Hand-over after the visit, before any design work.

The customer builds small engraving and dosing machines and sells them through dealers. They need a synchronous servo motor that drives a belt pulley directly, 5,000 a year.

**Duty**
- 0.9 N m continuous at standstill, 4 N m peak, up to 9,000 rpm, about 700 W.
- Existing drive on 400 V mains, DC link 300 to 700 V. It takes resolvers or serial encoders, supplies 8 V, and holds and stops the axis itself.
- Belt pull 200 N at the middle of the shaft end, for 10,000 hours at top speed.
- No visible ripple when engraving at a crawl.
- Position known over 4,000 turns, even if the shaft is moved with the supply off.

**Fit**
- The usual 54 mm square motor face: pilot 40 j6, four M4 screws on a 63 mm circle, put in from the motor's side.
- Shaft end 9 k6 x 20 with a 3 x 3 key. The 30 mm pulley hub seats on the shaft's shoulder, level with the mounting face.
- The body lies in a channel 60 mm wide, whose walls end 50 mm above the shaft axis. Nothing may stand more than 95 mm above the axis or 240 mm behind the face, cable plugs apart.
- It rides on a moving gantry: 2.3 kg at most.
- Existing power and signal cables, each with an M20 x 1 nut.

**Surroundings and service**
- Coolant splash, IP65, air up to 40 °C.
- Dealers stock one version, so the cables must leave to the front, the rear or either side, as set on site.
- Anything that runs down with age must be changeable with hex keys, motor in place.

**Our side**
We are a motor works with our own winding and machining. This volume pays for dies, but not for an assembly line: everything goes together by hand at benches.

---

**1. What the belt and the drive ask**

The belt pulls 10 mm in front of the mounting face. With bearing centres 11.4 and 143 mm behind it, the front bearing carries 200 × 153 / 131.6 = 233 N and the rear one 33 N. The winding must reach 9,000 rpm on the lowest link, 300 V. The body is sealed, so its heat leaves through the metal.

**2. A body that lets the mounting screws past**

The M4 screws go in from behind, so their 7 mm heads and a key need a clear path along each corner. The housing is therefore a cross: arms 34 mm wide on a 53 mm round core.

- *One casting with the flange* loses. A draft of 0.8° over 145 mm takes 2.0 mm a side, which is the whole wall between the core and the 49 mm stator bore.
- *An extrusion* has no draft. I take 6063-T6, with a separate flange and rear shield.

Four M3 x 155 tie screws run through holes extruded in the arms and clamp all three pieces. At 0.7 N m each pulls about 0.7 / (0.2 × 0.003) = 1,170 N. Friction in the joints then holds 0.15 × 4,700 N × 0.025 m = 17.6 N m, against a peak of 4. A dowel at each end only clocks the parts.

**3. Torque from a 49 mm stator**

The rotor is 26 mm across and the stack 80.5 mm long. Continuous torque asks for 0.9 / (2π × 0.013² × 0.0805) = 10.5 kPa of shear at the rotor's surface, inside the usual 7 to 21 kPa of sealed rare-earth motors.

- Nine coils wound round single teeth would have short ends, but a winding factor of only 0.87 with six poles.
- Eighteen slots with coils spanning three slots give 1.0. The price is winding heads 17 mm high at each end, and the length allows them.

Each phase has 84 turns of 0.6 mm wire. With an estimated 0.57 mWb a pole:

- Torque: 1.5 × 3 × 84 × 0.00057 = 0.215 N m per crest ampere, so 4.2 A continuous and 19 A at peak.
- Voltage: about 18 V per 1,000 rpm, or 234 V crest at 9,000 rpm, under the 300 V link.
- Heat: 84 × 0.25 m × 0.0175 / 0.283 = 1.3 ohm a phase, so 3 × 3.0² × 1.3 = 35 W cold, and nearer 50 W hot.

The stack is shrunk into the housing. Aluminium outgrows steel by about 0.05 mm across this bore when hot, which can use up the grip, so a film of heat-curing epoxy carries the torque.

**4. Smooth at a crawl**

Eighteen slots and six poles cog every 20°. Skewed magnets would cancel that but are awkward to make. I use 24 straight ones in four rows and set the front two rows 10° from the rear two, half a period. All four sintered cores are alike: the keyway lies 5° off a pole, and the front pair goes on turned round.

A glass-epoxy sleeve 0.25 mm thick holds the magnets. At 9,000 rpm a 3.2 g magnet pulls about 32 N, which puts 6 × 32 / 2π / (0.25 × 20) = 6 MPa in the sleeve, of the several hundred it can stand. The air gap is 0.5 mm. Brass rings at both ends give metal to drill for balance.

**5. Bearings and shaft**

- Front: a 6000, rated about 4.6 kN. (4,600 / 233)³ million turns is some 14,000 h at 9,000 rpm. The washer's 40 N, under a fifth of the 233 N, takes nothing off. A slimmer 61900, at 2.7 kN, would last about 2,900 h.
- At 26 mm across, the 6000 passes the 27 mm stator bore, so the rotor goes in with its bearing on.
- Rear: a 608 fixed by two circlips. The front one slides against a 40 N wave washer, which takes up heat growth and leaves the angle sensor in line.
- The shaft is 42CrMo4. In the 7.2 mm circle left beside the end keyway, belt pull gives 49 MPa and peak torque 55 MPa, before notch effects. Even tripled for the notch they make √(147² + 3 × 165²) = 321 MPa, against about 500 for this steel, tempered, in alternating bending.
- The recess in the pilot lies 1.2 mm behind the shaft's shoulder, so the pulley hub runs clear.

**6. Angle and turns in a hot rear end**

I estimate 100 °C in the rear room at rated load, too near the limit of common optical encoders. A reluctance resolver has no electronics in it. Its stator turns in its seat and three clamps hold it at any angle, so it is set to the winding after assembly.

A round board behind it counts turns, fed by a lithium cell when the supply is off. Cell and plugs are 125 °C grades. The cell is clipped inside the rear cover, behind four M3 screws. The board has two headers for it, each with its own diode, and one stays free. With a single header the drive's supply would have to stay on during a change, or the turn count would be lost, and that would put hands on a gantry that can move. The diodes, like the board's chips, aren't drawn.

**7. Cables to any side**

Fixed angled outlets would mean several stocked versions. Two bought swivel connectors turn through 270° instead. They stand diagonally on a terminal box, 40 mm apart, so that both can point the same way.

The box stands across the joint of housing and shield. One gasket there would have to seal across that joint, so each lead hole has its own ring. The 2 mm nitrile is squeezed to 1.55 mm; then bare metal meets and carries the earth.

**8. How each family is made at 5,000 a year**

- Housing: extruded, sawn, bored and milled. Stack and rear spigot share one bore.
- Flange, shield, cover, box base and lid: die-cast A380 with draft, machined only at seats, joints and holes.
- Laminations: progressive die. Cores: pressed and sintered, keyway included.
- Shaft and balance rings: turned. Tie screws: headed and rolled. Gaskets: die-cut. Feedback board: FR4, etched and reflowed.
- Coils: wound on a former and drawn in through the slot mouths.
- Bought: magnets, sleeve, bearings, seal, resolver, connectors, plugs, cell and small screws.

**Assembly at the bench**

1. Stack, line, wind, lace and impregnate the stator; shrink and bond it into the housing.
2. Shrink on the rear ring, press on keys and cores, shrink on the front ring. Bond magnets and sleeve, magnetise, balance.
3. Press on the front bearing; join shaft, rear bearing and shield.
4. Fit the flange, guide in the rotor, tighten the ties, then fit the shaft seal and key.
5. Set and clamp the resolver; add the board.
6. Fit box base, plugs, earth lead and lid.
7. Plug in the cell, close the cover, test.

**Check against the brief**

- 0.9 and 4 N m: not shown yet. On the estimated flux they take 4.2 and 19 A; temperature to be tested, torque lost to saturation at 19 A to be worked out.
- 9,000 rpm: met on voltage at light load, 234 V of 300. Peak torque at top speed on a 300 V link is not promised; what is left there has to be worked out from the winding's inductance.
- 700 W: needs 0.74 N m at 9,000 rpm; heating to be tested.
- 200 N for 10,000 h: met by calculation at 14,000 h. The rear bearing passes 100 °C, so grease life is to be tested.
- Ripple: to be tested.
- 4,000 turns with the supply off: to be tested, with cell life and with the drive reading resolver and serial turn count together. If it takes only one, which the customer must say, the board has to send the angle too. The resolver repeats three times a turn, so the board must count thirds.
- Face, shaft and hub: met, with 40 j6, holes on 63 mm, 9 k6 x 20 and a 34.5 mm recess for the 30 mm hub. M4 heads clear the shield's ears by only about 0.3 mm, but can pass further out.
- Width in the channel: met, 54.3 mm of 60 over the rating plate; the connector heads start 51 mm above the axis, the walls end at 50.
- Height above the axis: met, 84 mm of 95. Length behind the face, 240 mm at most: met, 202 mm over the cover and 218 mm with the signal connector turned to the rear.
- Mass: met, about 2.0 kg of 2.3.
- Existing cables: met on the M20 x 1 thread; pin layout to be checked. Existing drive: its current isn't in the brief; the customer must say whether it gives 3.0 A rms continuous and 13.4 A at peak. The 14 A contacts cover both as estimated; if saturation lifts the peak above 14 A, their short-time rating is to be checked. On voltage met by calculation: the power connector is rated 630 V rms and the plug in the box 600 V. The inverter puts the full link across two leads for at most two thirds of the time, so 700 V gives no more than 700 × √(2/3) = 572 V rms. Reflection in a long cable can double the pulses to 1,400 V; the impulse ratings of both are still to be checked against that.
- IP65 in air at 40 °C: to be tested; the shaft lip is the wearing point.
- Cables to four sides: met. The barrels can cross, so the signal head is turned aside before the power head swings fully.
- Service in place: met for the cell, missed for the shaft seal, which is changed from the front with the motor off the machine. Question for the customer, before the flange die is cut: may dealers take the motor off for that, or is a screwed-in seal carrier worth a costlier flange? The carrier's screws and sealing ring would have to fit into the 4.8 mm of metal between the recess and the bearing's seat; that has to be worked out, and the model has no carrier. The bearings, too, come out only with the motor off and apart; whether they count is a question for the customer as well. The cell is changed with the mains off: the new one is plugged into the free header before the old one is pulled, so the turn count is kept.

design.py (build123d, millimetres) builds the pieces and their assembly, and ends with product, the parts list, where each made piece names the folder of its shop programs. Its other words: bodies: what moves as one, the first standing still; joins: how the copies of a body hold; joints: a tree, each at 0 in the pose drawn; stops: copies that meet at the end of a range; cables: drawn only; order: each copy with the way it comes from, and how far; show: about six seconds of the product at work; stands: false if it is held, hung or bolted down; mounted: what a wall, door or bench holds; yearly: how many are made in a year; spec: the ratings, loads, sizes and flows of such a product; drives: what moves each axis; tools: tool points with their payload; tolerances: datums, sizes and fits that matter, by piece. Part 1 of 3:

FILE: design.py
"""Synchronous servo motor: 54 mm flange, six poles, 0.9 N m, resolver, two swivelling connectors."""
import functools
import math

from build123d import *


# Names that end in _Y are stations along the shaft, from the mounting face to the rear.
FRAME = 54
AXIS_HEIGHT = FRAME / 2
DRAFT, DEEP_DRAFT, CORE_DRAFT = 1.5, 0.8, 3
STOCK = 0.5  # on the turned and milled faces of the die castings
GATE_STOCK = 0.6  # on their joint faces
CAST_R = 0.5  # least inside radius of a die casting
LEAD_IN = 0.4
GASKET, GASKET_GAP, GASKET_W = 2, 1.55, 3  # nitrile sheet of 50 Shore A in narrow lands, squeezed between milled faces until bare metal meets
STOP_D = 5.4  # the pad round a screw
M3_CLEAR, M25_CLEAR, M2_CLEAR = 3.4, 2.7, 2.4

# Flange: the usual face of 54 and 55 mm servo motors, bolt circle 63 and pilot 40 j6
FLANGE_T, FLANGE_R, FLANGE_EDGE = 7, 4, 0.3
PILOT_D, PILOT_H = 40, 2.5
BOLT_CIRCLE, BOLT_HOLE = 63, 4.5
RECESS_D, RECESS_FLOOR = 34.5, 1.2  # the floor lies well behind the shaft's shoulder, clear of a hub
SPOT_D, SPOT_FLOOR = 22, 1.5
SEAL_D, SEAL_W, SEAL_Y = 15, 3, 1.5
SEAL_OVERSIZE, LIP_UNDERSIZE = 0.2, 0.4
SHAFT_PASSAGE = 11
FRONT_SEAT_FLOOR, FRONT_HUB_D, FRONT_HUB_END, FRONT_POCKET_FLOOR = 6, 33, 16, 4.5
RIBS, RIB = 4, 2.5
TIE_THREAD_DEPTH, TIE_CORE_DEPTH = 5.45, 6.2  # a bottoming tap with a lead of 1.5 pitches leaves 4.7 of full thread

# Spigots of flange and shield, each with an O-ring 46 x 1.5
SPIGOT_D, SPIGOT_BORE, SPIGOT_L = 48.96, 42, 6
ORING_BORE, ORING_CORD = 46, 1.5
GROOVE_D, GROOVE_W, GROOVE_AT = 46.7, 2, 3

# One dowel, ISO 2338 2.5 m6 x 8, in each end of the housing clocks flange and shield
DOWEL_AT, DOWEL_D, DOWEL_L, DOWEL_IN = (23.8, 13.5), 2.5, 8, 5
DOWEL_PRESS, DOWEL_SLIP, DOWEL_SLIP_DEPTH = 2.48, 2.6, 3.6

# Housing
HOUSING_END_Y = 152
HOUSING_L = HOUSING_END_Y - FLANGE_T
ARM_W, ARM_R, CORE_D = 34, 1, 53
EXTRUDED_BORE, HEAD_BORE, STATOR_BORE, STEP_EDGE = 47.2, 48, 49, 0.2
SEAT_UP = 26.6  # the terminal box's seat on housing and shield, milled at this height over the axis
TIE_X, TIE_UP, TIE_HOLE, TIE_L = 14, 23.5, 3.5, 155  # the holes stay as extruded, with room for the profile's scatter
TIE_SEAT, TIE_SEAT_W = 5.7, 6  # screw +-0.2, faced housing and milled seat +-0.05 each: the screw enters the flange by 4.0 to 4.6
TIE_WIRE, TIE_THREAD_L = 2.68, 10  # the tie screw's shank is the blank of its rolled M3 thread
LEAD_HOLE_D, POWER_HOLE_Y, BASE_SCREW_OFF = 9, 141.5, 9  # a screw of the terminal box on each side of a lead hole
PLATE_L, PLATE_H, PLATE_T, PLATE_Y = 56, 24, 0.25, 60  # rating plate

# Stator
STACK_Y, SHEETS, SHEET = 36.5, 230, 0.35
STACK_L = SHEETS * SHEET
SHRINK_FIT, NOTCH_D, NOTCH_ANGLE = 0.08, 2, 50
AIR_BORE, SLOTS, TOOTH, SLOT_MOUTH = 27, 18, 2.4, 1.6
SLOT_TOP, SLOT_FLOOR, SLOT_R = 14.4, 20.9, 1.2
SLOT_PITCH = 360 / SLOTS
LINER, CUFF = 0.2, 3  # 3 mm of air and creepage to the iron, for 400 V mains
LINER_L = STACK_L + 2 * CUFF
WEDGE_T, WEDGE_LAP = 0.25, 3  # the wedge is a U whose legs lap the liner from inside
COIL_SPAN = 3 * SLOT_PITCH
HEAD_IN, HEAD_OUT, HEAD_CLEAR = 14.8, 23.2, 20.9
BOW_R = (HEAD_CLEAR + HEAD_OUT) / 2 + 0.15
TIERS = {"U": (3.5, 9), "V": (9, 14.5), "W": (14.5, 17)}  # heights of the winding heads over the stack
FIRST_SLOT = {"U": 40, "V": 80, "W": 0}
HEAD_H = TIERS["W"][1]
HEAD_END_Y = STACK_Y + STACK_L + HEAD_H
LACE_W, LACE_T = 1.5, 0.25
SLEEVE_IN, SLEEVE_L = HEAD_OUT + LACE_T + 0.02, HEAD_H + 2
LACE_ANGLES = [a + 120 * k for k in range(3) for a in (10, 50)]
SENSORS = {"W": (18, 30), "U": (BOW_R, 62), "V": (BOW_R, 100)}  # radius and angle of the thermistor on each phase's rear head
SENSOR_D, SENSOR_L = 2, 6
SPLICE_R, SPLICE_ANGLE = 18, 270

# Rotor
POLES, ROWS, MAGNET_L, STAGGER = 6, 4, 20, 10
MAGNET_CROWN, MAGNET_EDGE, MAGNET_SPAN = 2.5, 1, 54
MAGNET_PLAY = 0.2  # along the shaft, for magnets of +-0.1 and their glue
ROTOR_CORE_D, ROTOR_CORE_L, ROTOR_BORE = 20.3, MAGNET_L + MAGNET_PLAY, 12
POLE_RIB_W, POLE_RIB_H = 0.9, 0.6  # the magnets lie between ribs
CORE_KEYWAY_W, CORE_KEYWAY_TO, CORE_FIT = 3.05, 7.4, 0.015
POLE_ANGLES = [270 + STAGGER / 2 + 360 / POLES * k for k in range(POLES)]  # half the stagger off the keyway: the front cores go on turned round
BOND = 0.05
MAGNET_IN = ROTOR_CORE_D / 2 + BOND
BALANCE_D, BALANCE_W = 25.4, 4
BANDAGE_D, BANDAGE_T = 26, 0.25
ROTOR_L = ROWS * ROTOR_CORE_L
ROTOR_Y = STACK_Y + (STACK_L - ROTOR_L) / 2
COLLAR_Y = ROTOR_Y + ROTOR_L + BALANCE_W
CORE_KEY_Y = [ROTOR_Y + ROTOR_CORE_L, ROTOR_Y + 3 * ROTOR_CORE_L]  # each key clocks two cores

# Bearings 6000-2Z/C3 and 608-2Z/C3, with polyurea grease for 150 C
FRONT_BEARING = (10, 26, 8)
REAR_BEARING = (8, 22, 7)
WAVE_OD, WAVE_ID, WAVE_T, WAVE_H = 25.6, 21.4, 0.3, 1.4  # 3.2 high when free; 40 N at this working height
FRONT_BEARING_Y = FRONT_SEAT_FLOOR + WAVE_H
REAR_BEARING_Y = 139.5
CIRCLIP_Y = REAR_BEARING_Y + REAR_BEARING[2]
BORE_GROOVE_D, BORE_GROOVE_W = 23, 1.1  # DIN 472
SHAFT_GROOVE_D, SHAFT_GROOVE_W = 7.6, 0.9  # DIN 471

# Shaft: end 9 k6 x 20 with a DIN 332 DS M3 centre and a DIN 6885 A keyway
END_D, END_L, END_CHAMFER = 9, 20, 0.9
SHOULDER_EDGE, RELIEF_D, RELIEF_W = 0.1, 8.7, 0.9  # the shoulder is square from a relief groove out to its edge
CENTRE_SINK, CENTRE_THREAD = 5.3, 9
KEY_W, KEY_L, KEYWAY_DEPTH, KEY_Y = 3, 16, 1.8, -9  # on the underside
KEYWAY_W = 2.98  # P9
SEAT_FIT, ROTOR_FIT, PRESS_FIT = 0.006, 0.03, 0.04  # bearings k5 and shaft end k6; balance rings s5 in H6; inside bought units
LEAD_D, COLLAR_D, COLLAR_W, NECK_D = 11.7, 14, 4, 11
STUB_D, SHAFT_END_Y = 5, 159
TAIL_CENTRE = 2.1

# Rear shield
EAR_W, EAR_T = 37, 6
SHIELD_L = 39
BODY_W, BODY_H, BODY_R, BODY_D = 49.4, 36.6, 3, 48.6
PAD_W = 20
ROOM_FLOOR, ROOM_D, ROOM_MOUTH = 3, 42.2, 44
REAR_HUB_D, REAR_HUB_L, REAR_POCKET_FLOOR, REAR_PASSAGE = 28, 15, -1.5, 19
SIGNAL_HOLE_Y = 174
COVER_SCREW_X, COVER_SCREW_UP, COVER_THREAD_DEPTH = 20.9, 14.5, 7

# Resolver, board and cell
RESOLVER_D, RESOLVER_W, RESOLVER_Y, RESOLVER_BORE, RESOLVER_YOKE, RESOLVER_TEETH = 30, 5, 152, 18, 12.8, 12
RESOLVER_SEAT, COIL_ROOM_D, COIL_ROOM_L = 30.04, 26.5, 2.5
TERMINAL_IN, TERMINAL_OUT, TERMINAL_FOOT, TERMINAL_H, TERMINAL_SPAN = 11.3, 13.7, 2, 4, 40
LOBE_R, LOBE_RISE, LOBE_BORE = 8.1, 0.5, 6
FIXING_R, CLAMP_ANGLES, POST_ANGLES = 17.4, (30, 150, 270), (0, 180)
CLAMP_D, CLAMP_T, CLAMP_SHANK_D, CLAMP_SHANK_L = 6.8, 1.2, 4.5, 1.75  # the shank stops 0.25 short of the floor, so the head presses the stator's rim on a short stack too
FACED_FLOOR_D = 40.8
POST_R, POST_L, POST_D, POST_PILOT_L = 17.6, 12, 4.5, 1.4
BOARD_D, BOARD_FLAT, BOARD_T, BOARD_HOLE = 41.8, 15, 1.6, 3.5
BOARD_Y = HOUSING_END_Y + ROOM_FLOOR + POST_L
HEADERS = {  # columns, rows, pitch, place on the board, height of the plug
    "Signal": (5, 2, 1.27, (-5.5, 9.5), 7.5),
    "Resolver": (3, 2, 1.27, (7, 9.5), 7.5),
    "Cell": (2, 1, 2, (0, 0), 11)}  # tall and in the middle, with a finger's room on each side
SPARE_CELL_AT = (0, -10)  # a second cell header: the new cell is plugged in before the old one is pulled
HEADER_FLOOR, HEADER_H, HEADER_WALL, PLUG_W = 1.3, 4.5, 0.9, 3.2
CELL_D, CELL_L, CELL_UP = 14.5, 25.4, -5
CLIP_BORE, CLIP_T, CLIP_W = 14, 0.8, 10

# Rear cover
COVER_Y = HOUSING_END_Y + SHIELD_L
COVER_T, COVER_H, COVER_WALL, DOME_D, DOME_R = 4, 11, 2.2, 44, 3
LIP_D, LIP_L, COVER_BORE = 44.54, 4.6, 39.6
COVER_SEAT_D, COVER_SEAT_DEPTH = 44.6, 5
COVER_RING_BORE, LIP_GROOVE_D, LIP_GROOVE_AT = 41, 42.3, 2.2  # O-ring 41 x 1.5, stretched into a groove in the lip
CLIP_BOSS_D, CLIP_BOSS_UP, CLIP_BOSS_TOP = 7, 7, 3
CELL_Z = COVER_H - COVER_WALL - CLIP_T - CELL_D / 2

# Terminal box
BOX_W, BOX_R, BOX_FRONT_Y = 52, 4, 130
BOX_L = 70
BOX_Y = BOX_FRONT_Y + BOX_L / 2
FOOT_H, FOOT_FLARE, FOOT_END_Y = 2.4, 2, COVER_Y
RING_L, RING_W, RING_PLAY = 31, 18, 0.2  # a gasket ring round each lead hole and its two screws, in a pocket of the foot
BASE_H = 6.6
BASE_FLOOR, BOX_RIM = 4, 4.5
LID_SCREW_X, LID_SCREW_ALONG, SCALLOP = 21.7, 31, 4
LID_FLANGE, LID_H, LID_INSET, LID_EDGE_R, LAND_H = 2.5, 9.6, 2, 0.8, 0.8
LID_TOP, LID_BOSS_D, LID_BOSS_DEPTH = 2.8, 5, 5.2
EARTH_X, EARTH_Y, EARTH_ANGLE = 13, 171, -90
BASE_BOSS_D, BOSS_THREAD_DEPTH, BOSS_CORE_DEPTH = 7, 4.95, 5.7  # blind, because the bosses stand outside the gasket rings
BUSH_WALL, BUSH_COLLAR, POWER_BUSH_DEPTH, SIGNAL_BUSH_DEPTH = 0.5, 0.7, 3, 5.8
BASE_Z = AXIS_HEIGHT + SEAT_UP
LID_Z = BASE_Z + BASE_H + GASKET_GAP
LANDS = LID_H + LAND_H
SOCKET_Z = LID_Z + LANDS

# Plug and socket of the winding's leads, 2 x 3 ways, along x in the terminal box
PAIR_X, PAIR_Y, PAIR_LIFT = -1, 155, 0.2  # where the two bodies meet
PAIR_W, PAIR_H, PAIR_PITCH, PAIR_WALL = 9.9, 6.9, 3, 0.8
PAIR_SOCKET_L, PAIR_PLUG_L, PAIR_NOSE_L = 13, 7, 7
PAIR_EAR, PAIR_EAR_T = (-11, 9), 1.8

# Angled connectors, M20 x 1
SOCKET_X, SOCKET_ALONG = 14, 14.5
SOCKET_W, SOCKET_T, SOCKET_SCREWS = 24, 3, 19.2
SOCKET_GASKET_D, SOCKET_RECESS_D = 21, 21.3
SOCKET_BORE, SWIVEL_D, SWIVEL_TOP = 13, 17, 16
COLUMN_D, COLUMN_FOOT, COLUMN_TOP, BARREL_Z = 23, 6, 39, 26
CONNECTOR_NECK_D, RING_D, RING_AT = 19, 23, 20.5
LUG_W, LUG_REACH, LUG_FOOT, LUG_TOP = 9, 14, 7.5, 19
BARREL_D, BARREL_FROM, THREAD_TO, BARREL_TO = 20, 25.5, 34, 38
BARREL_BORE, INSERT_FROM, INSERT_TO, CONTACT_FROM, CONTACT_TO = 15.5, 19, 28, 16, 35
CHAMBER_FROM, POWER_CRIMP_D, SIGNAL_CRIMP_D, PIN_D, EARTH_LEAD = 12.5, 2, 1.4, 1, 1.5  # each crimp lies deep in its own chamber; the earth pin leads
POWER_SWING, SIGNAL_SWING = 12, 35
SWIVEL_RANGE = (-180, 90)


def on_circle(radius, angle):
    return radius * math.cos(math.radians(angle)), radius * math.sin(math.radians(angle))


def corners(x, y):
    return [(x, y), (-x, y), (-x, -y), (x, -y)]


def lean(depth, angle):
    return depth * math.tan(math.radians(angle))


TIES = corners(TIE_X, TIE_UP)
COVER_SCREWS = corners(COVER_SCREW_X, COVER_SCREW_UP)
LID_SCREWS = corners(LID_SCREW_X, LID_SCREW_ALONG)
POSTS = [on_circle(POST_R, a) for a in POST_ANGLES]
FIXINGS = [on_circle(FIXING_R, a) for a in CLAMP_ANGLES] + POSTS
LEAD_HOLES = [((0, POWER_HOLE_Y - BOX_Y), 0), ((0, SIGNAL_HOLE_Y - BOX_Y), 90)]  # place, and the way in which its screws and gasket ring lie
BASE_SCREWS = [(round(x + u, 3), round(y + v, 3)) for (x, y), turn in LEAD_HOLES for u, v in (on_circle(side * BASE_SCREW_OFF, turn) for side in (1, -1))]
EARTH = (EARTH_X, EARTH_Y - BOX_Y)
BASE_BOSSES = [EARTH, (PAIR_X + PAIR_EAR[0], PAIR_Y + PAIR_EAR[1] - BOX_Y)]
SOCKETS = [(SOCKET_X, -SOCKET_ALONG), (-SOCKET_X, SOCKET_ALONG)]
SOCKET_HOLES = [(x + u, y + v) for x, y in SOCKETS for u, v in corners(SOCKET_SCREWS / 2, SOCKET_SCREWS / 2)]
POWER_PINS = [(0, 0)] + [on_circle(4.8, 90 + 360 / 7 * k) for k in range(7)]  # earth and seven, with 3 mm of air between pins
SIGNAL_PINS = [on_circle(5, 10 + 40 * k) for k in range(9)] + [on_circle(1.9, 90 + 120 * k) for k in range(3)]
POWER_LEADS = [EARTH_LEAD] + [0] * 7


# ---------------------------------------------------------------- sketches
def half_section(*points, rounds=(), radius=0.8):
    """A profile of (radius, z) to revolve; the corners whose numbers are in rounds get the radius."""
    with BuildSketch(Plane.XZ) as section:
        with BuildLine():
            Polyline(*points, close=True)
        make_face()
        if rounds:
            fillet([section.vertices().sort_by_distance((*points[k], 0))[0] for k in rounds], radius)
    return section.sketch


def rounded_plate(width, length, radius, z=0, at=(0, 0)):
    with BuildSketch(Plane.XY.offset(z)) as plate:
        with Locations(at):
            RectangleRounded(width, length, radius)
    return plate.sketch


def discs(places, d, z=0):
    with BuildSketch(Plane.XY.offset(z)) as pattern:
        with Locations(*places):
            Circle(d / 2)
    return pattern.sketch


def cross_outline(arm, z=0, top_stock=0):
    """The body's section: four flats on a round core, with a channel behind each mounting hole."""
    with BuildSketch(Plane.XY.offset(z)) as cross:
        RectangleRounded(FRAME, arm, ARM_R)
        with Locations((0, top_stock / 2)):
            RectangleRounded(arm, FRAME + top_stock, ARM_R)
        Circle(CORE_D / 2)
    return cross.sketch


def housing_section():
    with BuildSketch() as section:
        add(cross_outline(ARM_W))
        fillet([v for v in section.vertices() if abs(math.hypot(v.X, v.Y) - CORE_D / 2) < 0.01], ARM_R)
        Circle(EXTRUDED_BORE / 2, mode=Mode.SUBTRACT)
        with Locations(*TIES):
            Circle(TIE_HOLE / 2, mode=Mode.SUBTRACT)
    return section.sketch


def rear_outlines(z, inset=0):
    """The rear body is a rounded block with a round core that stands out above and below."""
    return [rounded_plate(BODY_W - 2 * inset, BODY_H - 2 * inset, BODY_R - inset, z), discs([(0, 0)], BODY_D - 2 * inset, z)]


def lid_outline(z, inset, scallop, pads):
    """The lid's raised part or its room: clear of the four corner screws, widened under the connectors."""
    with BuildSketch(Plane.XY.offset(z)) as outline:
        Rectangle(BOX_W - 2 * inset, BOX_L - 2 * inset)
        if pads:
            with Locations(*SOCKETS):
                Rectangle(SOCKET_W, SOCKET_W)
        with Locations(*corners(LID_SCREW_X + 10 - scallop, LID_SCREW_ALONG + 10 - scallop)):
            RectangleRounded(20, 20, scallop, mode=Mode.SUBTRACT)
        if not pads:
            fillet([v for v in outline.vertices() if abs(abs(v.X) - BOX_W / 2 + inset) < 0.01 or abs(abs(v.Y) - BOX_L / 2 + inset) < 0.01], 1.5)
    return outline.sketch


def slot_half_width(x, inset):
    return lean(x, SLOT_PITCH / 2) - (TOOTH / 2 + inset) / math.cos(math.radians(SLOT_PITCH / 2))


def slot_outline(inset, top, floor, z=0, angle=0, top_r=0):
    """A slot between two parallel-sided teeth, on the +x axis; its corners are round where it reaches the floor."""
    narrow, wide = slot_half_width(top, inset), slot_half_width(floor, inset)
    with BuildSketch(Plane.XY.offset(z).rotated((0, 0, angle))) as slot:
        Polygon((top, -narrow), (floor, -wide), (floor, wide), (top, narrow), align=None)
        if floor > SLOT_FLOOR - SLOT_R:
            fillet(slot.vertices().group_by(Axis.X)[-1], SLOT_R - inset)
        if top_r:
            fillet(slot.vertices().group_by(Axis.X)[0], top_r)
    return slot.sketch


def gasket_pockets(play, z):
    with BuildSketch(Plane.XY.offset(z)) as pockets:
        for place, turn in LEAD_HOLES:
            with Locations(place):
                SlotOverall(RING_L + 2 * play, RING_W + 2 * play, rotation=turn)
    return pockets.sketch


def ring_sector(inner, outer, start, end, z=0):
    with BuildSketch(Plane.XY.offset(z)) as sector:
        with BuildLine():
            for radius in (inner, outer):
                CenterArc((0, 0), radius, start, end - start)
            for angle in (start, end):
                Line(on_circle(inner, angle), on_circle(outer, angle))
        make_face()
    return sector.sketch


# ---------------------------------------------------------------- turned outlines, as (radius, z)
def spigot_outline(face, way):
    """From the spigot's end to the joint face."""
    end, r = face + way * SPIGOT_L, SPIGOT_D / 2
    return [(r - LEAD_IN, end), (r, end - way), (r, face)]


def oring_groove(face, way, at=GROOVE_AT):
    middle = face + way * at
    return middle - GROOVE_W / 2, middle + GROOVE_W / 2


def bore_outline(d, mouth, floor, inner_d):
    """A seat from its chamfered mouth to its floor, and across that to the next bore."""
    way = math.copysign(LEAD_IN, floor - mouth)
    return [(d / 2 + LEAD_IN, mouth), (d / 2, mouth + way), (d / 2, floor), (inner_d / 2, floor)]


def housing_seat(mouth, floor):
    way = math.copysign(1, floor - mouth)
    return [(STATOR_BORE / 2 + LEAD_IN, mouth), (STATOR_BORE / 2, mouth + way), (STATOR_BORE / 2, floor), (HEAD_BORE / 2 + STEP_EDGE, floor),
            (HEAD_BORE / 2, floor + 2 * way * STEP_EDGE)]


def bored(outline, beyond=0):
    """The section that a boring bar takes out along an outline."""
    (r, mouth), floor = outline[0], outline[-1][1]
    start = [(0, mouth + beyond), (r, mouth + beyond)] if beyond else [(0, mouth)]
    return half_section(*start, *outline, (0, floor))


def turned_off(outline, beyond):
    """The section that a turning tool takes off outside an outline."""
    (r, start), end = outline[0], outline[-1][1]
    return half_section((r, start + beyond), *outline, (FRAME, end), (FRAME, start + beyond))


def cast_collar(r, foot, top):
    """A round boss that stands on a cast face, with draft and a radius at its foot."""
    under = foot + math.copysign(1, foot - top)
    return half_section((0, top), (r, top), (r + 0.15, foot), (r + 1, foot), (r + 1, under), (0, under), rounds=(2,), radius=CAST_R)


def groove(inner_d, outer_d, z0, z1):
    return half_section((inner_d / 2, z0), (outer_d / 2, z0), (outer_d / 2, z1), (inner_d / 2, z1))


PILOT_OUTLINE = [(RECESS_D / 2 - 1, -PILOT_H), (PILOT_D / 2 - LEAD_IN, -PILOT_H), (PILOT_D / 2, LEAD_IN - PILOT_H), (PILOT_D / 2, 0)]
SEAL_SEAT = [(SPOT_D / 2 + SPOT_FLOOR - RECESS_FLOOR, RECESS_FLOOR), (SPOT_D / 2, SPOT_FLOOR), *bore_outline(SEAL_D, SPOT_FLOOR, SEAL_Y + SEAL_W, SHAFT_PASSAGE)]
FRONT_SEAT = bore_outline(FRONT_BEARING[1], FRONT_HUB_END, FRONT_SEAT_FLOOR, SHAFT_PASSAGE)
FRONT_SPIGOT_SEAT = housing_seat(0, SPIGOT_L + 1)
STATOR_SEAT = [*housing_seat(HOUSING_L, STACK_Y - FLANGE_T), (HEAD_BORE / 2, SPIGOT_L)]  # on past the front winding head, true to the seat
RESOLVER_Z, REAR_BEARING_Z, CIRCLIP_Z = (y - HOUSING_END_Y for y in (RESOLVER_Y, REAR_BEARING_Y, CIRCLIP_Y))
REAR_SEATS = [(FACED_FLOOR_D / 2, ROOM_FLOOR + 1.5), (FACED_FLOOR_D / 2, ROOM_FLOOR), *bore_outline(RESOLVER_SEAT, ROOM_FLOOR, RESOLVER_Z, COIL_ROOM_D),
              (COIL_ROOM_D / 2, RESOLVER_Z - COIL_ROOM_L),
              *bore_outline(REAR_BEARING[1], RESOLVER_Z - COIL_ROOM_L, REAR_BEARING_Z, REAR_PASSAGE)]
COVER_SEAT = [(COVER_SEAT_D / 2 + LEAD_IN, SHIELD_L), (COVER_SEAT_D / 2, SHIELD_L - 1), (COVER_SEAT_D / 2, SHIELD_L - COVER_SEAT_DEPTH),
              (ROOM_MOUTH / 2 - 0.3, SHIELD_L - COVER_SEAT_DEPTH - 0.6)]
LIP_OUTLINE = [(LIP_D / 2 - LEAD_IN, -LIP_L), (LIP_D / 2, LEAD_IN - LIP_L), (LIP_D / 2, 0)]
SHAFT_STEPS = [  # diameter, from, to
    (END_D + SEAT_FIT, -END_L, 0),
    (FRONT_BEARING[0] + SEAT_FIT, 0, FRONT_BEARING_Y + FRONT_BEARING[2]),
    (LEAD_D, FRONT_BEARING_Y + FRONT_BEARING[2], ROTOR_Y - BALANCE_W - 1),
    (ROTOR_BORE + ROTOR_FIT, ROTOR_Y - BALANCE_W - 1, COLLAR_Y),
    (COLLAR_D, COLLAR_Y, COLLAR_Y + COLLAR_W),
    (NECK_D, COLLAR_Y + COLLAR_W, REAR_BEARING_Y),
    (REAR_BEARING[0] + SEAT_FIT, REAR_BEARING_Y, RESOLVER_Y),
    (STUB_D, RESOLVER_Y, SHAFT_END_Y)]
KEYS = [(END_D, KEY_Y), *[(ROTOR_BORE, y) for y in CORE_KEY_Y]]  # the shaft's diameter there, and the station


def shaft_outline(steps=SHAFT_STEPS, shoulder_edge=SHOULDER_EDGE):
    """Each step with a chamfer on the side from which parts slide on."""
    points = []
    for k, (d, start, end) in enumerate(steps):
        before = steps[k - 1][0] if k else 0
        after = steps[k + 1][0] if k + 1 < len(steps) else 0
        front = (END_CHAMFER, shoulder_edge)[k] if k < 2 else min(0.3, (d - before) / 2)
        points += [(d / 2 - front, start), (d / 2, start + front)] if d > before else [(d / 2, start)]
        points += [(d / 2, end - 0.3), (d / 2 - 0.3, end)] if d > after else [(d / 2, end)]
    return [p for p, q in zip(points, [(0, 0)] + points) if math.dist(p, q) > 1e-6]


def sleeve_outline(d, bore, length, edge=0.3):
    r, b = d / 2, bore / 2
    return [(b + edge, 0), (r - edge, 0), (r, edge), (r, length - edge), (r - edge, length), (b + edge, length), (b, length - edge), (b, edge)]


# ---------------------------------------------------------------- flange, housing, shield, cover
@functools.cache
def flange_casting():
    parting, spigot_end = FLANGE_T + GATE_STOCK, FLANGE_T + SPIGOT_L
    pilot, spigot, seat, seal = PILOT_D / 2 + STOCK, SPIGOT_D / 2 + STOCK, FRONT_BEARING[1] / 2 - STOCK, SEAL_D / 2 - STOCK
    top = -PILOT_H - STOCK
    with BuildPart() as casting:
        extrude(rounded_plate(FRAME, FRAME, FLANGE_R, parting), amount=-(parting + STOCK), taper=DRAFT)
        chamfer(casting.edges().group_by(Axis.Z)[0], FLANGE_EDGE + STOCK)
        revolve(cast_collar(pilot, -STOCK, top), Axis.Z)
        revolve(cast_collar(spigot, parting, spigot_end), Axis.Z)
        revolve(half_section((0, top), (RECESS_D / 2 + 0.05, top), (RECESS_D / 2 - 0.3, RECESS_FLOOR), (seal, RECESS_FLOOR),
                             (seal - 0.3, SEAL_Y + SEAL_W - STOCK), (0, SEAL_Y + SEAL_W - STOCK), rounds=(2, 4)), Axis.Z, mode=Mode.SUBTRACT)
        revolve(half_section((0, spigot_end), (SPIGOT_BORE / 2, spigot_end), (SPIGOT_BORE / 2 - 0.5, FRONT_POCKET_FLOOR), (0, FRONT_POCKET_FLOOR), rounds=(2,)),
                Axis.Z, mode=Mode.SUBTRACT)
        hub = FRONT_HUB_D / 2
        revolve(half_section((0, FRONT_POCKET_FLOOR), (hub + 1.2, FRONT_POCKET_FLOOR), (hub + 0.3, FRONT_POCKET_FLOOR + 1), (hub, spigot_end - 1),
                             (hub - 0.4, FRONT_HUB_END), (seat, FRONT_HUB_END), (seat - 0.55, FRONT_SEAT_FLOOR + STOCK), (0, FRONT_SEAT_FLOOR + STOCK), rounds=(2, 6)), Axis.Z)
        with BuildSketch(Plane.XY.offset(FRONT_POCKET_FLOOR)):  # ribs from hub to spigot
            with PolarLocations((hub + SPIGOT_BORE / 2) / 2, RIBS, 180 / RIBS):
                Rectangle(SPIGOT_BORE / 2 - hub + 3, RIB)
        extrude(amount=SPIGOT_L, taper=CORE_DRAFT)
        fillet(casting.edges(Select.NEW), CAST_R)
    return casting.part


def make_flange():
    with BuildPart() as flange:
        add(flange_casting())
        revolve(turned_off(PILOT_OUTLINE, -1), Axis.Z, mode=Mode.SUBTRACT)
        revolve(turned_off(spigot_outline(FLANGE_T, 1), 1), Axis.Z, mode=Mode.SUBTRACT)
        revolve(groove(GROOVE_D, FRAME, *oring_groove(FLANGE_T, 1)), Axis.Z, mode=Mode.SUBTRACT)
        revolve(bored(SEAL_SEAT), Axis.Z, mode=Mode.SUBTRACT)
        revolve(bored(FRONT_SEAT), Axis.Z, mode=Mode.SUBTRACT)
        Hole(SHAFT_PASSAGE / 2)
        with PolarLocations(BOLT_CIRCLE / 2, 4, 45):
            Hole(BOLT_HOLE / 2)
        extrude(discs(TIES, 3, FLANGE_T), amount=-TIE_THREAD_DEPTH, mode=Mode.SUBTRACT)
        extrude(discs(TIES, 2.5, FLANGE_T), amount=-TIE_CORE_DEPTH, mode=Mode.SUBTRACT)
        extrude(discs([DOWEL_AT], DOWEL_SLIP, FLANGE_T), amount=-DOWEL_SLIP_DEPTH, mode=Mode.SUBTRACT)
    return flange.part


def top_plane(z):
    """The terminal box's seat on housing or shield, z from that piece's front face."""
    return Plane((0, SEAT_UP, z), x_dir=(1, 0, 0), z_dir=(0, 1, 0))


def make_housing():
    with BuildPart() as housing:
        extrude(housing_section(), amount=HOUSING_L)
        revolve(bored(FRONT_SPIGOT_SEAT), Axis.Z, mode=Mode.SUBTRACT)
        revolve(bored(STATOR_SEAT), Axis.Z, mode=Mode.SUBTRACT)
        with BuildSketch(top_plane(BOX_Y - FLANGE_T)):
            Rectangle(BOX_W, BOX_L)
        extrude(amount=FRAME / 2 - SEAT_UP, mode=Mode.SUBTRACT)
        with Locations(top_plane(POWER_HOLE_Y - FLANGE_T)):
            Hole(LEAD_HOLE_D / 2, 10)
            with Locations((BASE_SCREW_OFF, 0), (-BASE_SCREW_OFF, 0)):
                Hole(1.5, 10)
        for z in (0, HOUSING_L - DOWEL_IN):
            extrude(discs([DOWEL_AT], DOWEL_PRESS, z), amount=DOWEL_IN, mode=Mode.SUBTRACT)
    return housing.part


def make_dowel():
    r, edge = DOWEL_D / 2, DOWEL_D / 10
    with BuildPart() as dowel:
        revolve(half_section((0, 0), (r - edge, 0), (r, edge), (r, DOWEL_L - edge), (r - edge, DOWEL_L), (0, DOWEL_L)), Axis.Z)
    return dowel.part


@functools.cache
def shield_casting():
    parting, end, pad_top = -GATE_STOCK, SHIELD_L + STOCK, SEAT_UP + 0.9
    spigot, hub = SPIGOT_D / 2 + STOCK, REAR_HUB_D / 2
    seat, room, bearing = RESOLVER_SEAT / 2 - STOCK, COIL_ROOM_D / 2 - STOCK, REAR_BEARING[1] / 2 - STOCK
    step = RESOLVER_Z - COIL_ROOM_L + STOCK
    with BuildPart() as casting:
        for outline in [*rear_outlines(EAR_T), rounded_plate(PAD_W, pad_top, ARM_R, EAR_T, (0, pad_top / 2))]:
            extrude(outline, amount=end - EAR_T, taper=DEEP_DRAFT)
        fillet(casting.edges(Select.NEW).filter_by(lambda e: e.length > SHIELD_L / 2), ARM_R)
        extrude(cross_outline(EAR_W, parting, top_stock=0.7), amount=EAR_T - parting, taper=DRAFT)
        revolve(cast_collar(spigot, parting, -SPIGOT_L), Axis.Z)
        revolve(half_section((0, -SPIGOT_L), (hub + 0.5, -SPIGOT_L), (hub, -REAR_HUB_L), (0, -REAR_HUB_L)), Axis.Z)
        revolve(half_section((SPIGOT_BORE / 2, -SPIGOT_L), (SPIGOT_BORE / 2 - 0.4, REAR_POCKET_FLOOR), (hub + 2.2, REAR_POCKET_FLOOR), (hub + 0.5, -SPIGOT_L), rounds=(1, 2)),
                Axis.Z, mode=Mode.SUBTRACT)
        revolve(half_section((0, end), (ROOM_MOUTH / 2, end), (ROOM_D / 2, ROOM_FLOOR + STOCK), (seat, ROOM_FLOOR + STOCK), (seat - 0.25, RESOLVER_Z + STOCK), (room, RESOLVER_Z + STOCK),
                             (room - 0.3, step), (bearing, step), (bearing - 0.55, REAR_BEARING_Z + STOCK), (0, REAR_BEARING_Z + STOCK), rounds=(2, 4, 6, 8)), Axis.Z, mode=Mode.SUBTRACT)
    return casting.part


def make_rear_shield():
    with BuildPart() as shield:
        add(shield_casting())
        split(bisect_by=Plane.XY.offset(SHIELD_L), keep=Keep.BOTTOM)
        split(bisect_by=top_plane(0), keep=Keep.BOTTOM)
        revolve(turned_off(spigot_outline(0, -1), -1), Axis.Z, mode=Mode.SUBTRACT)
        revolve(groove(GROOVE_D, FRAME, *oring_groove(0, -1)), Axis.Z, mode=Mode.SUBTRACT)
        revolve(bored(REAR_SEATS), Axis.Z, mode=Mode.SUBTRACT)
        revolve(bored(COVER_SEAT), Axis.Z, mode=Mode.SUBTRACT)
        revolve(groove(REAR_PASSAGE, BORE_GROOVE_D, CIRCLIP_Z, CIRCLIP_Z + BORE_GROOVE_W), Axis.Z, mode=Mode.SUBTRACT)
        Hole(REAR_PASSAGE / 2)
        with BuildSketch(Plane.XY.offset(TIE_SEAT)):
            for x, y in TIES:
                SlotCenterPoint((x, y + math.copysign(TIE_SEAT_W / 2, y)), (x, y), TIE_SEAT_W)
        extrude(amount=EAR_T - TIE_SEAT, mode=Mode.SUBTRACT)
        extrude(discs(TIES, M3_CLEAR), amount=EAR_T, mode=Mode.SUBTRACT)
        extrude(discs([DOWEL_AT], DOWEL_SLIP), amount=DOWEL_SLIP_DEPTH, mode=Mode.SUBTRACT)
        extrude(discs(FIXINGS, 2.5, ROOM_FLOOR), amount=-ROOM_FLOOR - SPIGOT_L, mode=Mode.SUBTRACT)
        extrude(discs(COVER_SCREWS, 3, SHIELD_L), amount=-COVER_THREAD_DEPTH, mode=Mode.SUBTRACT)
        extrude(discs(COVER_SCREWS, 2.5, SHIELD_L), amount=-COVER_THREAD_DEPTH - 1, mode=Mode.SUBTRACT)
        with Locations(top_plane(SIGNAL_HOLE_Y - HOUSING_END_Y)):
            Hole(LEAD_HOLE_D / 2, 10)
            with Locations((0, BASE_SCREW_OFF), (0, -BASE_SCREW_OFF)):
                Hole(1.5, 10)
    return shield.part


COVER_INSET = round(lean(SHIELD_L - EAR_T, DEEP_DRAFT), 2)
CLIP_THREAD_DEPTH = 5.4


@functools.cache
def cover_casting():
    parting, floor, lip = -GATE_STOCK, COVER_H - COVER_WALL, LIP_D / 2 + STOCK
    with BuildPart() as casting:
        for outline in rear_outlines(parting, COVER_INSET):
            extrude(outline, amount=COVER_T - parting, taper=DRAFT)
        revolve(cast_collar(DOME_D / 2, COVER_T, COVER_H), Axis.Z)
        fillet(casting.edges().group_by(Axis.Z)[-1], DOME_R)
        revolve(cast_collar(lip, parting, -LIP_L), Axis.Z)
        revolve(half_section((0, -LIP_L), (COVER_BORE / 2, -LIP_L), (COVER_BORE / 2 - 0.6, floor), (0, floor), rounds=(2,), radius=1.5), Axis.Z, mode=Mode.SUBTRACT)
        extrude(discs([(0, CLIP_BOSS_UP)], CLIP_BOSS_D + 0.6, floor), amount=CLIP_BOSS_TOP - floor, taper=CORE_DRAFT)
        fillet(casting.edges(Select.LAST).group_by(Axis.Z)[-1], CAST_R)
    return casting.part


def make_rear_cover():
    with BuildPart() as cover:
        add(cover_casting())
        revolve(turned_off(LIP_OUTLINE, -1), Axis.Z, mode=Mode.SUBTRACT)
        revolve(groove(LIP_GROOVE_D, FRAME, *oring_groove(0, -1, LIP_GROOVE_AT)), Axis.Z, mode=Mode.SUBTRACT)
        extrude(discs(COVER_SCREWS, M3_CLEAR), amount=COVER_T, mode=Mode.SUBTRACT)
        extrude(discs([(0, CLIP_BOSS_UP)], 3, CLIP_BOSS_TOP), amount=CLIP_THREAD_DEPTH, mode=Mode.SUBTRACT)
        extrude(discs([(0, CLIP_BOSS_UP)], 2.5, CLIP_BOSS_TOP), amount=CLIP_THREAD_DEPTH + 0.8, mode=Mode.SUBTRACT)
    return cover.part


def make_rating_plate():
    with BuildPart() as plate:
        extrude(rounded_plate(PLATE_L, PLATE_H, 2), amount=PLATE_T)
    return plate.part


# ---------------------------------------------------------------- terminal box
FOOT_L = FOOT_END_Y - BOX_FRONT_Y - 0.5
FOOT_AT = (0, FOOT_END_Y - FOOT_L / 2 - BOX_Y)
SOCKET_THREAD_DEPTH = 3.8  # blind, because these screws stand outside the gasket


@functools.cache
def base_casting():
    parting = BASE_H + GATE_STOCK
    with BuildPart() as casting:
        extrude(rounded_plate(BOX_W, BOX_L, BOX_R, parting), amount=FOOT_H - parting, taper=DRAFT)
        loft([rounded_plate(ARM_W + 2 * FOOT_FLARE, FOOT_L + 0.4, 2, FOOT_H, FOOT_AT), rounded_plate(ARM_W - 0.8, FOOT_L, 2, -STOCK, FOOT_AT)])
        extrude(gasket_pockets(RING_PLAY - 0.3, -STOCK), amount=GASKET_GAP, taper=3 * CORE_DRAFT, mode=Mode.SUBTRACT)
        extrude(discs(BASE_SCREWS, STOP_D + 2 * STOCK, GASKET_GAP - STOCK), amount=-GASKET_GAP, taper=3 * CORE_DRAFT)
        extrude(lid_outline(parting, BOX_RIM, SCALLOP + 2, pads=False), amount=BASE_FLOOR - parting, taper=2 * CORE_DRAFT, mode=Mode.SUBTRACT)
        fillet(casting.edges().filter_by_position(Axis.Z, BASE_FLOOR - 0.01, BASE_FLOOR + 0.01), 0.8)
        extrude(discs(BASE_BOSSES, BASE_BOSS_D + 0.6, BASE_FLOOR), amount=parting - BASE_FLOOR, taper=2 * CORE_DRAFT)
        fillet(casting.edges(Select.LAST).group_by(Axis.Z)[0], CAST_R)
    return casting.part


def make_box_base():
    with BuildPart() as base:
        add(base_casting())
        split(bisect_by=Plane.XY.offset(BASE_H), keep=Keep.BOTTOM)
        split(bisect_by=Plane.XY, keep=Keep.TOP)
        extrude(gasket_pockets(RING_PLAY, 0), amount=GASKET_GAP, mode=Mode.SUBTRACT)
        extrude(discs(BASE_SCREWS, STOP_D), amount=GASKET_GAP)
        with Locations(*[place for place, _ in LEAD_HOLES]):
            Hole(LEAD_HOLE_D / 2)
        with Locations(*BASE_SCREWS):
            Hole(M3_CLEAR / 2)
        with Locations(*LID_SCREWS):
            Hole(1.5)
        extrude(discs(BASE_BOSSES, 3, BASE_H), amount=-BOSS_THREAD_DEPTH, mode=Mode.SUBTRACT)
        extrude(discs(BASE_BOSSES, 2.5, BASE_H), amount=-BOSS_CORE_DEPTH, mode=Mode.SUBTRACT)
    return base.part


@functools.cache
def lid_casting():
    parting, ceiling = -GATE_STOCK, LID_H - LID_TOP
    inner = [p for p in SOCKET_HOLES if abs(p[0]) < SOCKET_X]
    with BuildPart() as casting:
        extrude(rounded_plate(BOX_W + 0.2, BOX_L + 0.2, BOX_R, parting), amount=LID_FLANGE - parting, taper=DRAFT)
        fillet(casting.faces().sort_by(Axis.Z)[-1].edges(), 1)
        extrude(lid_outline(1, LID_INSET, SCALLOP, pads=True), amount=LID_H - 1, taper=DRAFT)
        top_edges = casting.faces().sort_by(Axis.Z)[-1].edges()
        fillet([e for e in top_edges if e.length > SOCKET_W], LID_EDGE_R)
        for place in SOCKETS:  # each connector stands on a land round its gasket
            extrude(rounded_plate(SOCKET_W - 0.6, SOCKET_W - 0.6, 1.5, LID_H, place), amount=LAND_H + STOCK, taper=DRAFT)
        extrude(discs(SOCKETS, SOCKET_RECESS_D - 0.6, LANDS + STOCK), amount=-GASKET_GAP, taper=3 * CORE_DRAFT, mode=Mode.SUBTRACT)
        extrude(discs(LID_SCREWS, STOP_D + 2 * STOCK, parting), amount=-GASKET_GAP - STOCK - parting, taper=CORE_DRAFT)
        extrude(lid_outline(parting, BOX_RIM, SCALLOP + 2, pads=False), amount=ceiling - parting, taper=CORE_DRAFT, mode=Mode.SUBTRACT)
        fillet(casting.edges().filter_by_position(Axis.Z, ceiling - 0.01, ceiling + 0.01), 0.5)
        extrude(discs(inner, LID_BOSS_D + 0.6, ceiling), amount=LID_TOP - LID_BOSS_DEPTH, taper=3 * CORE_DRAFT)
        fillet(casting.edges(Select.LAST).group_by(Axis.Z)[-1], CAST_R)
    return casting.part


def make_box_lid():
    with BuildPart() as lid:
        add(lid_casting())
        split(bisect_by=Plane.XY.offset(LANDS), keep=Keep.BOTTOM)
        split(bisect_by=Plane.XY, keep=Keep.TOP)
        extrude(discs(LID_SCREWS, STOP_D), amount=-GASKET_GAP)
        extrude(discs(SOCKETS, SOCKET_RECESS_D, LANDS), amount=-GASKET_GAP, mode=Mode.SUBTRACT)
        with Locations(*SOCKETS):
            Hole(SOCKET_BORE / 2)
        with Locations(*LID_SCREWS):
            Hole(M3_CLEAR / 2)
        extrude(discs(SOCKET_HOLES, 2, LANDS), amount=-SOCKET_THREAD_DEPTH, mode=Mode.SUBTRACT)
        extrude(discs(SOCKET_HOLES, 1.6, LANDS), amount=-SOCKET_THREAD_DEPTH - 0.6, mode=Mode.SUBTRACT)
    return lid.part


def make_base_gasket():
    """One ring seals on the housing and one on the shield, so that none crosses their joint."""
    with BuildPart() as gasket:
        with BuildSketch():
            SlotOverall(RING_L, RING_W)
            SlotOverall(RING_L - 2 * GASKET_W, RING_W - 2 * GASKET_W, mode=Mode.SUBTRACT)
        extrude(amount=GASKET)
    return gasket.part


def lead_bush(depth):
    """Lines a lead hole from the motor's inside to the floor of the box, which traps its collar."""
    r, collar, top = LEAD_HOLE_D / 2, GASKET_GAP - 0.2, BASE_FLOOR + 0.5
    with BuildPart() as bush:
        revolve(half_section((r - BUSH_WALL, -depth), (r - 0.3, -depth), (r - 0.1, 0.6 - depth), (r - 0.1, 0), (r + BUSH_COLLAR, 0), (r + BUSH_COLLAR, collar),
                             (r - 0.1, collar), (r - 0.1, top), (r - BUSH_WALL, top)), Axis.Z)
    return bush.part


def make_power_bush():
    return lead_bush(POWER_BUSH_DEPTH)


def make_signal_bush():
    return lead_bush(SIGNAL_BUSH_DEPTH)


def make_lid_gasket():
    with BuildPart() as gasket:
        extrude(lid_outline(0, BOX_RIM - GASKET_W, STOP_D / 2 + 0.2, pads=False), amount=GASKET)
        extrude(lid_outline(0, BOX_RIM, SCALLOP + 2, pads=False), amount=GASKET, mode=Mode.SUBTRACT)
    return gasket.part


def make_connector_gasket():
    with BuildPart() as gasket:
        extrude(discs([(0, 0)], SOCKET_GASKET_D), amount=GASKET)
        Hole(SOCKET_GASKET_D / 2 - GASKET_W)
    return gasket.part


def make_cover_o_ring():
    with BuildPart() as ring:
        Torus((LIP_GROOVE_D + COVER_SEAT_D) / 4, ORING_CORD / 2)  # stretched into its groove
    return ring.part


def pair_section(x, inset=0, keyed=False):
    with BuildSketch(Plane.YZ.offset(x)) as section:
        with Locations((0, PAIR_H / 2)):
            RectangleRounded(PAIR_W - 2 * inset, PAIR_H - 2 * inset, 0.4)
        if keyed:
            with Locations((PAIR_PITCH / 2, inset)):
                Rectangle(0.8, 1.2, mode=Mode.SUBTRACT)
    return section.sketch


def make_winding_socket():
    ear = BASE_H - BASE_FLOOR - PAIR_LIFT
    with BuildPart() as socket:
        extrude(pair_section(0), amount=-PAIR_SOCKET_L)
        extrude(rounded_plate(6, PAIR_EAR[1] + 3 - PAIR_W / 2 + 1, 0.8, ear, (PAIR_EAR[0], (PAIR_EAR[1] + 3 + PAIR_W / 2 - 1) / 2)), amount=PAIR_EAR_T)
        extrude(discs([PAIR_EAR], M3_CLEAR, ear), amount=PAIR_EAR_T, mode=Mode.SUBTRACT)
        extrude(pair_section(0, PAIR_WALL, keyed=True), amount=-PAIR_NOSE_L - 0.2, mode=Mode.SUBTRACT)
    return socket.part


def make_power_plug():
    with BuildPart() as housing:
        extrude(pair_section(0), amount=PAIR_PLUG_L)
        extrude(pair_section(0, PAIR_WALL - PRESS_FIT / 2, keyed=True), amount=-PAIR_NOSE_L)
    return housing.part


# ---------------------------------------------------------------- stator
def make_lamination():
    with BuildPart() as lamination:
        with BuildSketch():
            Circle((STATOR_BORE + SHRINK_FIT) / 2)
            Circle(AIR_BORE / 2, mode=Mode.SUBTRACT)
            with PolarLocations(0, SLOTS):
                add(slot_outline(0, SLOT_TOP, SLOT_FLOOR), mode=Mode.SUBTRACT)
            with PolarLocations(SLOT_TOP, SLOTS):
                Rectangle(3, SLOT_MOUTH, mode=Mode.SUBTRACT)
            with Locations(on_circle(STATOR_BORE / 2, NOTCH_ANGLE)):  # clocks the sheets in the stacking fixture
                Circle(NOTCH_D / 2, mode=Mode.SUBTRACT)
        extrude(amount=SHEET)
    return lamination.part


def make_slot_liner():
    with BuildPart() as liner:
        extrude(slot_outline(0, SLOT_TOP, SLOT_FLOOR), amount=LINER_L)
        extrude(slot_outline(LINER, SLOT_TOP - 1, SLOT_FLOOR - LINER), amount=LINER_L, mode=Mode.SUBTRACT)
    return liner.part


def inside_wedge(angle=0):
    return slot_outline(LINER + WEDGE_T, SLOT_TOP + WEDGE_T, SLOT_TOP + WEDGE_LAP + 1, angle=angle, top_r=WEDGE_T)


def make_slot_wedge():
    with BuildPart() as wedge:
        extrude(slot_outline(LINER, SLOT_TOP, SLOT_TOP + WEDGE_LAP, top_r=2 * WEDGE_T), amount=LINER_L)
        extrude(inside_wedge(), amount=LINER_L, mode=Mode.SUBTRACT)
    return wedge.part


def winding_head(phase):
    """One end of a coil, over the stack's face at z = 0. The two lower tiers bow outward round the legs of the others; the top one leaves these bows free."""
    low, high = TIERS[phase]
    with BuildPart() as head:
        with BuildSketch(Plane.XY.offset(low)) as plan:
            if phase == "W":
                add(ring_sector(HEAD_IN, BOW_R - SENSOR_D / 2, -6.5, COIL_SPAN + 6.5))
            else:
                add(ring_sector(HEAD_CLEAR, HEAD_OUT, -6.5, COIL_SPAN + 6.5))
                for angle in (0, COIL_SPAN):
                    add(ring_sector(HEAD_IN, HEAD_OUT, angle - 6.5, angle + 6.5))
            fillet(plan.vertices(), 1)
        extrude(amount=high - low)
        fillet(head.edges().group_by(Axis.Z)[-1], 0.8)
    return head.part

def coil(phase):
    reach = STACK_L / 2 + TIERS[phase][0]
    with BuildPart() as bundle:
        with Locations((0, 0, STACK_L / 2)):
            add(winding_head(phase))
        mirror(about=Plane.XY)
        for angle in (0, COIL_SPAN):
            extrude(slot_outline(LINER, SLOT_TOP + WEDGE_LAP, SLOT_FLOOR - LINER, angle=angle), amount=reach, both=True)
            extrude(inside_wedge(angle), amount=reach, both=True)
    return bundle.part


def make_coil_u():
    return coil("U")


def make_coil_v():
    return coil("V")


def make_coil_w():
    return coil("W")


def make_lacing():
    width, height = HEAD_OUT - HEAD_IN + 0.05, HEAD_H - TIERS["U"][0]
    with BuildPart() as lacing:
        with BuildSketch(Plane.XZ):
            with Locations((HEAD_OUT - width / 2, 0)):
                RectangleRounded(width + 2 * LACE_T, height + 2 * LACE_T, LACE_T + 0.05)
                Rectangle(width, height, mode=Mode.SUBTRACT)
        extrude(amount=LACE_W / 2, both=True)
    return lacing.part


def make_head_sleeve():
    """Insulates a winding head from the housing."""
    with BuildPart() as sleeve:
        revolve(groove(2 * SLEEVE_IN, 2 * (SLEEVE_IN + LINER), 0, SLEEVE_L), Axis.Z)
    return sleeve.part


def make_thermistor():
    with BuildPart() as thermistor:
        extrude(rounded_plate(SENSOR_D, SENSOR_L, 0.8), amount=SENSOR_D)
    return thermistor.part


def make_star_splice():
    with BuildPart() as splice:
        extrude(rounded_plate(4.5, 8, 1), amount=3.2)
        fillet(splice.edges().group_by(Axis.Z)[-1], 0.8)
    return splice.part


# ---------------------------------------------------------------- rotor
def make_shaft():
    with BuildPart() as shaft:
        revolve(half_section((0, -END_L), *shaft_outline(), (0, SHAFT_END_Y)), Axis.Z)
        revolve(groove(SHAFT_GROOVE_D, NECK_D, CIRCLIP_Y, CIRCLIP_Y + SHAFT_GROOVE_W), Axis.Z, mode=Mode.SUBTRACT)
        cone = (CENTRE_SINK - 3) / 2 / lean(1, 30)
        revolve(half_section((0, -END_L), (CENTRE_SINK / 2, -END_L), (1.5, cone - END_L), (1.5, CENTRE_THREAD - END_L), (1.25, CENTRE_THREAD - END_L),
                             (1.25, CENTRE_THREAD + 2 - END_L), (0, CENTRE_THREAD + 2.75 - END_L)), Axis.Z, mode=Mode.SUBTRACT)
        revolve(half_section((0, SHAFT_END_Y), (TAIL_CENTRE / 2, SHAFT_END_Y), (0, SHAFT_END_Y - TAIL_CENTRE / 2 / lean(1, 30))), Axis.Z, mode=Mode.SUBTRACT)
        revolve(groove(RELIEF_D, NECK_D, -RELIEF_W, 0), Axis.Z, mode=Mode.SUBTRACT)
        for d, y in KEYS:
            with BuildSketch(Plane.XZ.offset(d / 2 - KEYWAY_DEPTH)):
                with Locations((0, y)):
                    SlotOverall(KEY_L, KEYWAY_W, rotation=90)
            extrude(amount=KEY_W, mode=Mode.SUBTRACT)
    return shaft.part


def make_key():
    with BuildPart() as key:
        with BuildSketch():
            SlotOverall(KEY_L, KEY_W)
        extrude(amount=KEY_W)
        chamfer(key.edges().group_by(Axis.Z)[0] + key.edges().group_by(Axis.Z)[-1], 0.2)
    return key.part


CORE_BORE, CORE_EDGE = ROTOR_BORE + ROTOR_FIT - CORE_FIT, 0.3


def core_outline():
    with BuildSketch() as outline:
        Circle(ROTOR_CORE_D / 2)
        with PolarLocations(ROTOR_CORE_D / 2, POLES, POLE_ANGLES[0] + 180 / POLES):
            RectangleRounded(2 * POLE_RIB_H, POLE_RIB_W, 0.25)
    return outline.sketch


def keyed_bore(d):
    with BuildSketch() as bore:
        Circle(d / 2)
        RectangleRounded(CORE_KEYWAY_W, CORE_KEYWAY_TO, 0.3, align=(Align.CENTER, Align.MAX))
    return bore.sketch


def make_rotor_core():
    with BuildPart() as core:
        extrude(core_outline(), amount=ROTOR_CORE_L)
        extrude(keyed_bore(CORE_BORE), amount=ROTOR_CORE_L, mode=Mode.SUBTRACT)
        for face, way in ((0, 1), (ROTOR_CORE_L, -1)):
            revolve(bored([(CORE_BORE / 2 + CORE_EDGE, face), (CORE_BORE / 2 - CORE_EDGE, face + 2 * way * CORE_EDGE)]), Axis.Z, mode=Mode.SUBTRACT)
    return core.part


def make_balance_ring():
    with BuildPart() as ring:
        revolve(half_section(*sleeve_outline(BALANCE_D, ROTOR_BORE, BALANCE_W)), Axis.Z)
    return ring.part


def make_magnet():
    edge, half = MAGNET_IN + MAGNET_EDGE, MAGNET_SPAN / 2
    with BuildPart() as magnet:
        with BuildSketch():
            with BuildLine():
                CenterArc((0, 0), MAGNET_IN, -half, MAGNET_SPAN)
                ThreePointArc(on_circle(edge, -half), (MAGNET_IN + MAGNET_CROWN, 0), on_circle(edge, half))
                for angle in (-half, half):
                    Line(on_circle(MAGNET_IN, angle), on_circle(edge, angle))
            make_face()
        extrude(amount=MAGNET_L)
    return magnet.part


def make_bandage():
    with BuildPart() as bandage:
        revolve(groove(BANDAGE_D - 2 * BANDAGE_T, BANDAGE_D, 0, ROTOR_L + 2 * BALANCE_W), Axis.Z)
    return bandage.part


# ---------------------------------------------------------------- bearings, rings and seals
def bearing_split(bore, outside):
    return bore / 2 + 0.16 * (outside - bore)


def ball_track(bore, outside, width, play=0):
    with BuildSketch(Plane.XZ) as track:
        with Locations(((bore + outside) / 4, width / 2)):
            Circle(0.15 * (outside - bore) + play)
    return track.sketch


def inner_ring(bore, outside, width):
    with BuildPart() as ring:
        revolve(half_section(*sleeve_outline(2 * bearing_split(bore, outside), bore, width)), Axis.Z)
        revolve(ball_track(bore, outside, width, 0.02), Axis.Z, mode=Mode.SUBTRACT)
    return ring.part


def outer_ring(bore, outside, width):
    inside, land = 2 * bearing_split(bore, outside) + 0.1, outside - 0.27 * (outside - bore)
    with BuildPart() as ring:
        revolve(half_section(*sleeve_outline(outside, inside, width)), Axis.Z)
        revolve(ball_track(bore, outside, width), Axis.Z)
        for z in (0, width - 0.3):
            revolve(groove(bore, land, z, z + 0.3), Axis.Z, mode=Mode.SUBTRACT)
    return ring.part


def make_front_inner_ring():
    return inner_ring(*FRONT_BEARING)


def make_front_outer_ring():
    return outer_ring(*FRONT_BEARING)


def make_rear_inner_ring():
    return inner_ring(*REAR_BEARING)


def make_rear_outer_ring():
    return outer_ring(*REAR_BEARING)


def wave_edge(radius):
    wave = (WAVE_H - WAVE_T) / 2
    return Edge.make_spline([(*on_circle(radius, a), wave + wave * math.cos(math.radians(3 * a))) for a in range(0, 360, 10)], periodic=True)


def make_wave_washer():
    with BuildPart() as washer:
        extrude(Face.make_surface_from_curves(wave_edge(WAVE_ID / 2), wave_edge(WAVE_OD / 2)), amount=WAVE_T, dir=(0, 0, 1))
    return washer.part


def make_bore_circlip():
    outer, lug, back, hole, gap = BORE_GROOVE_D / 2, 4.2, 2.5, 2, 5.1  # DIN 472, 22 x 1
    reach, across = outer - lug + hole, gap / 2 + hole
    turn = math.asin(across / reach)
    with BuildPart() as ring:
        with BuildSketch() as flat:
            Circle(outer + back)
            with Locations((0, -0.2 * back)):
                Circle(outer - 0.8 * back, mode=Mode.SUBTRACT)
            with Locations(Rot(0, 0, math.degrees(turn))):
                with Locations((-gap / 4, -outer)):
                    Rectangle(2 * hole + gap / 2, 2 * lug)
            mirror(about=Plane.YZ)
            Circle(outer, mode=Mode.INTERSECT)
            Rectangle(gap, 2 * outer, align=(Align.CENTER, Align.MAX), mode=Mode.SUBTRACT)
            fillet(flat.vertices(), 0.2 * back)
            with Locations(*[(side * across, -reach * math.cos(turn)) for side in (-1, 1)]):
                Circle(hole / 2, mode=Mode.SUBTRACT)
        extrude(amount=1)
    return ring.part


def make_shaft_circlip():
    inner, lug, back, hole, wide, gap = SHAFT_GROOVE_D / 2, 3.2, 1.5, 1.2, 2.4, 1.8  # DIN 471, 8 x 0.8
    across = (gap + wide) / 2
    down = math.sqrt((inner + lug - hole) ** 2 - across ** 2)
    with BuildPart() as ring:
        with BuildSketch() as flat:
            with Locations((0, 0.2 * back)):
                Circle(inner + 0.8 * back)
            with Locations((-across, -0.6 * inner), (across, -0.6 * inner)):
                Rectangle(wide, inner + lug, align=(Align.CENTER, Align.MAX))
            Circle(inner + lug, mode=Mode.INTERSECT)
            Circle(inner, mode=Mode.SUBTRACT)
            Rectangle(gap, inner + 2 * lug, align=(Align.CENTER, Align.MAX), mode=Mode.SUBTRACT)
            fillet(flat.vertices(), 0.15 * back)
            with Locations((-across, -down), (across, -down)):
                Circle(hole / 2, mode=Mode.SUBTRACT)
        extrude(amount=0.8)
    return ring.part


def make_shaft_seal():
    r, lip = (SEAL_D + SEAL_OVERSIZE) / 2, (FRONT_BEARING[0] - LIP_UNDERSIZE) / 2
    with BuildPart() as seal:
        revolve(half_section((lip + 0.8, 0), (r, 0), (r, SEAL_W - 0.3), (r - 0.3, SEAL_W), (r - 1, SEAL_W), (r - 1, 1), (lip + 0.6, 2.6), (lip, 2.6), (lip, 2.2), (lip + 0.8, 0.7)), Axis.Z)
    return seal.part


def make_o_ring():
    with BuildPart() as ring:
        Torus((GROOVE_D + STATOR_BORE) / 4, ORING_CORD / 2)  # stretched into its groove
    return ring.part


# ---------------------------------------------------------------- resolver, board and cell
def make_resolver_stator():
    bore = RESOLVER_BORE / 2
    with BuildPart() as stator:
        with BuildSketch():
            Circle(RESOLVER_D / 2)
            Circle(RESOLVER_YOKE, mode=Mode.SUBTRACT)
            with PolarLocations((bore + RESOLVER_YOKE) / 2, RESOLVER_TEETH):
                Rectangle(RESOLVER_YOKE - bore + 0.4, 2)
            with PolarLocations(bore + 0.2, RESOLVER_TEETH):
                Rectangle(1.2, 3.4)
            Circle(bore, mode=Mode.SUBTRACT)
        extrude(amount=RESOLVER_W)
        chamfer(stator.faces().sort_by(Axis.Z)[0].outer_wire().edges(), 0.3)
    return stator.part
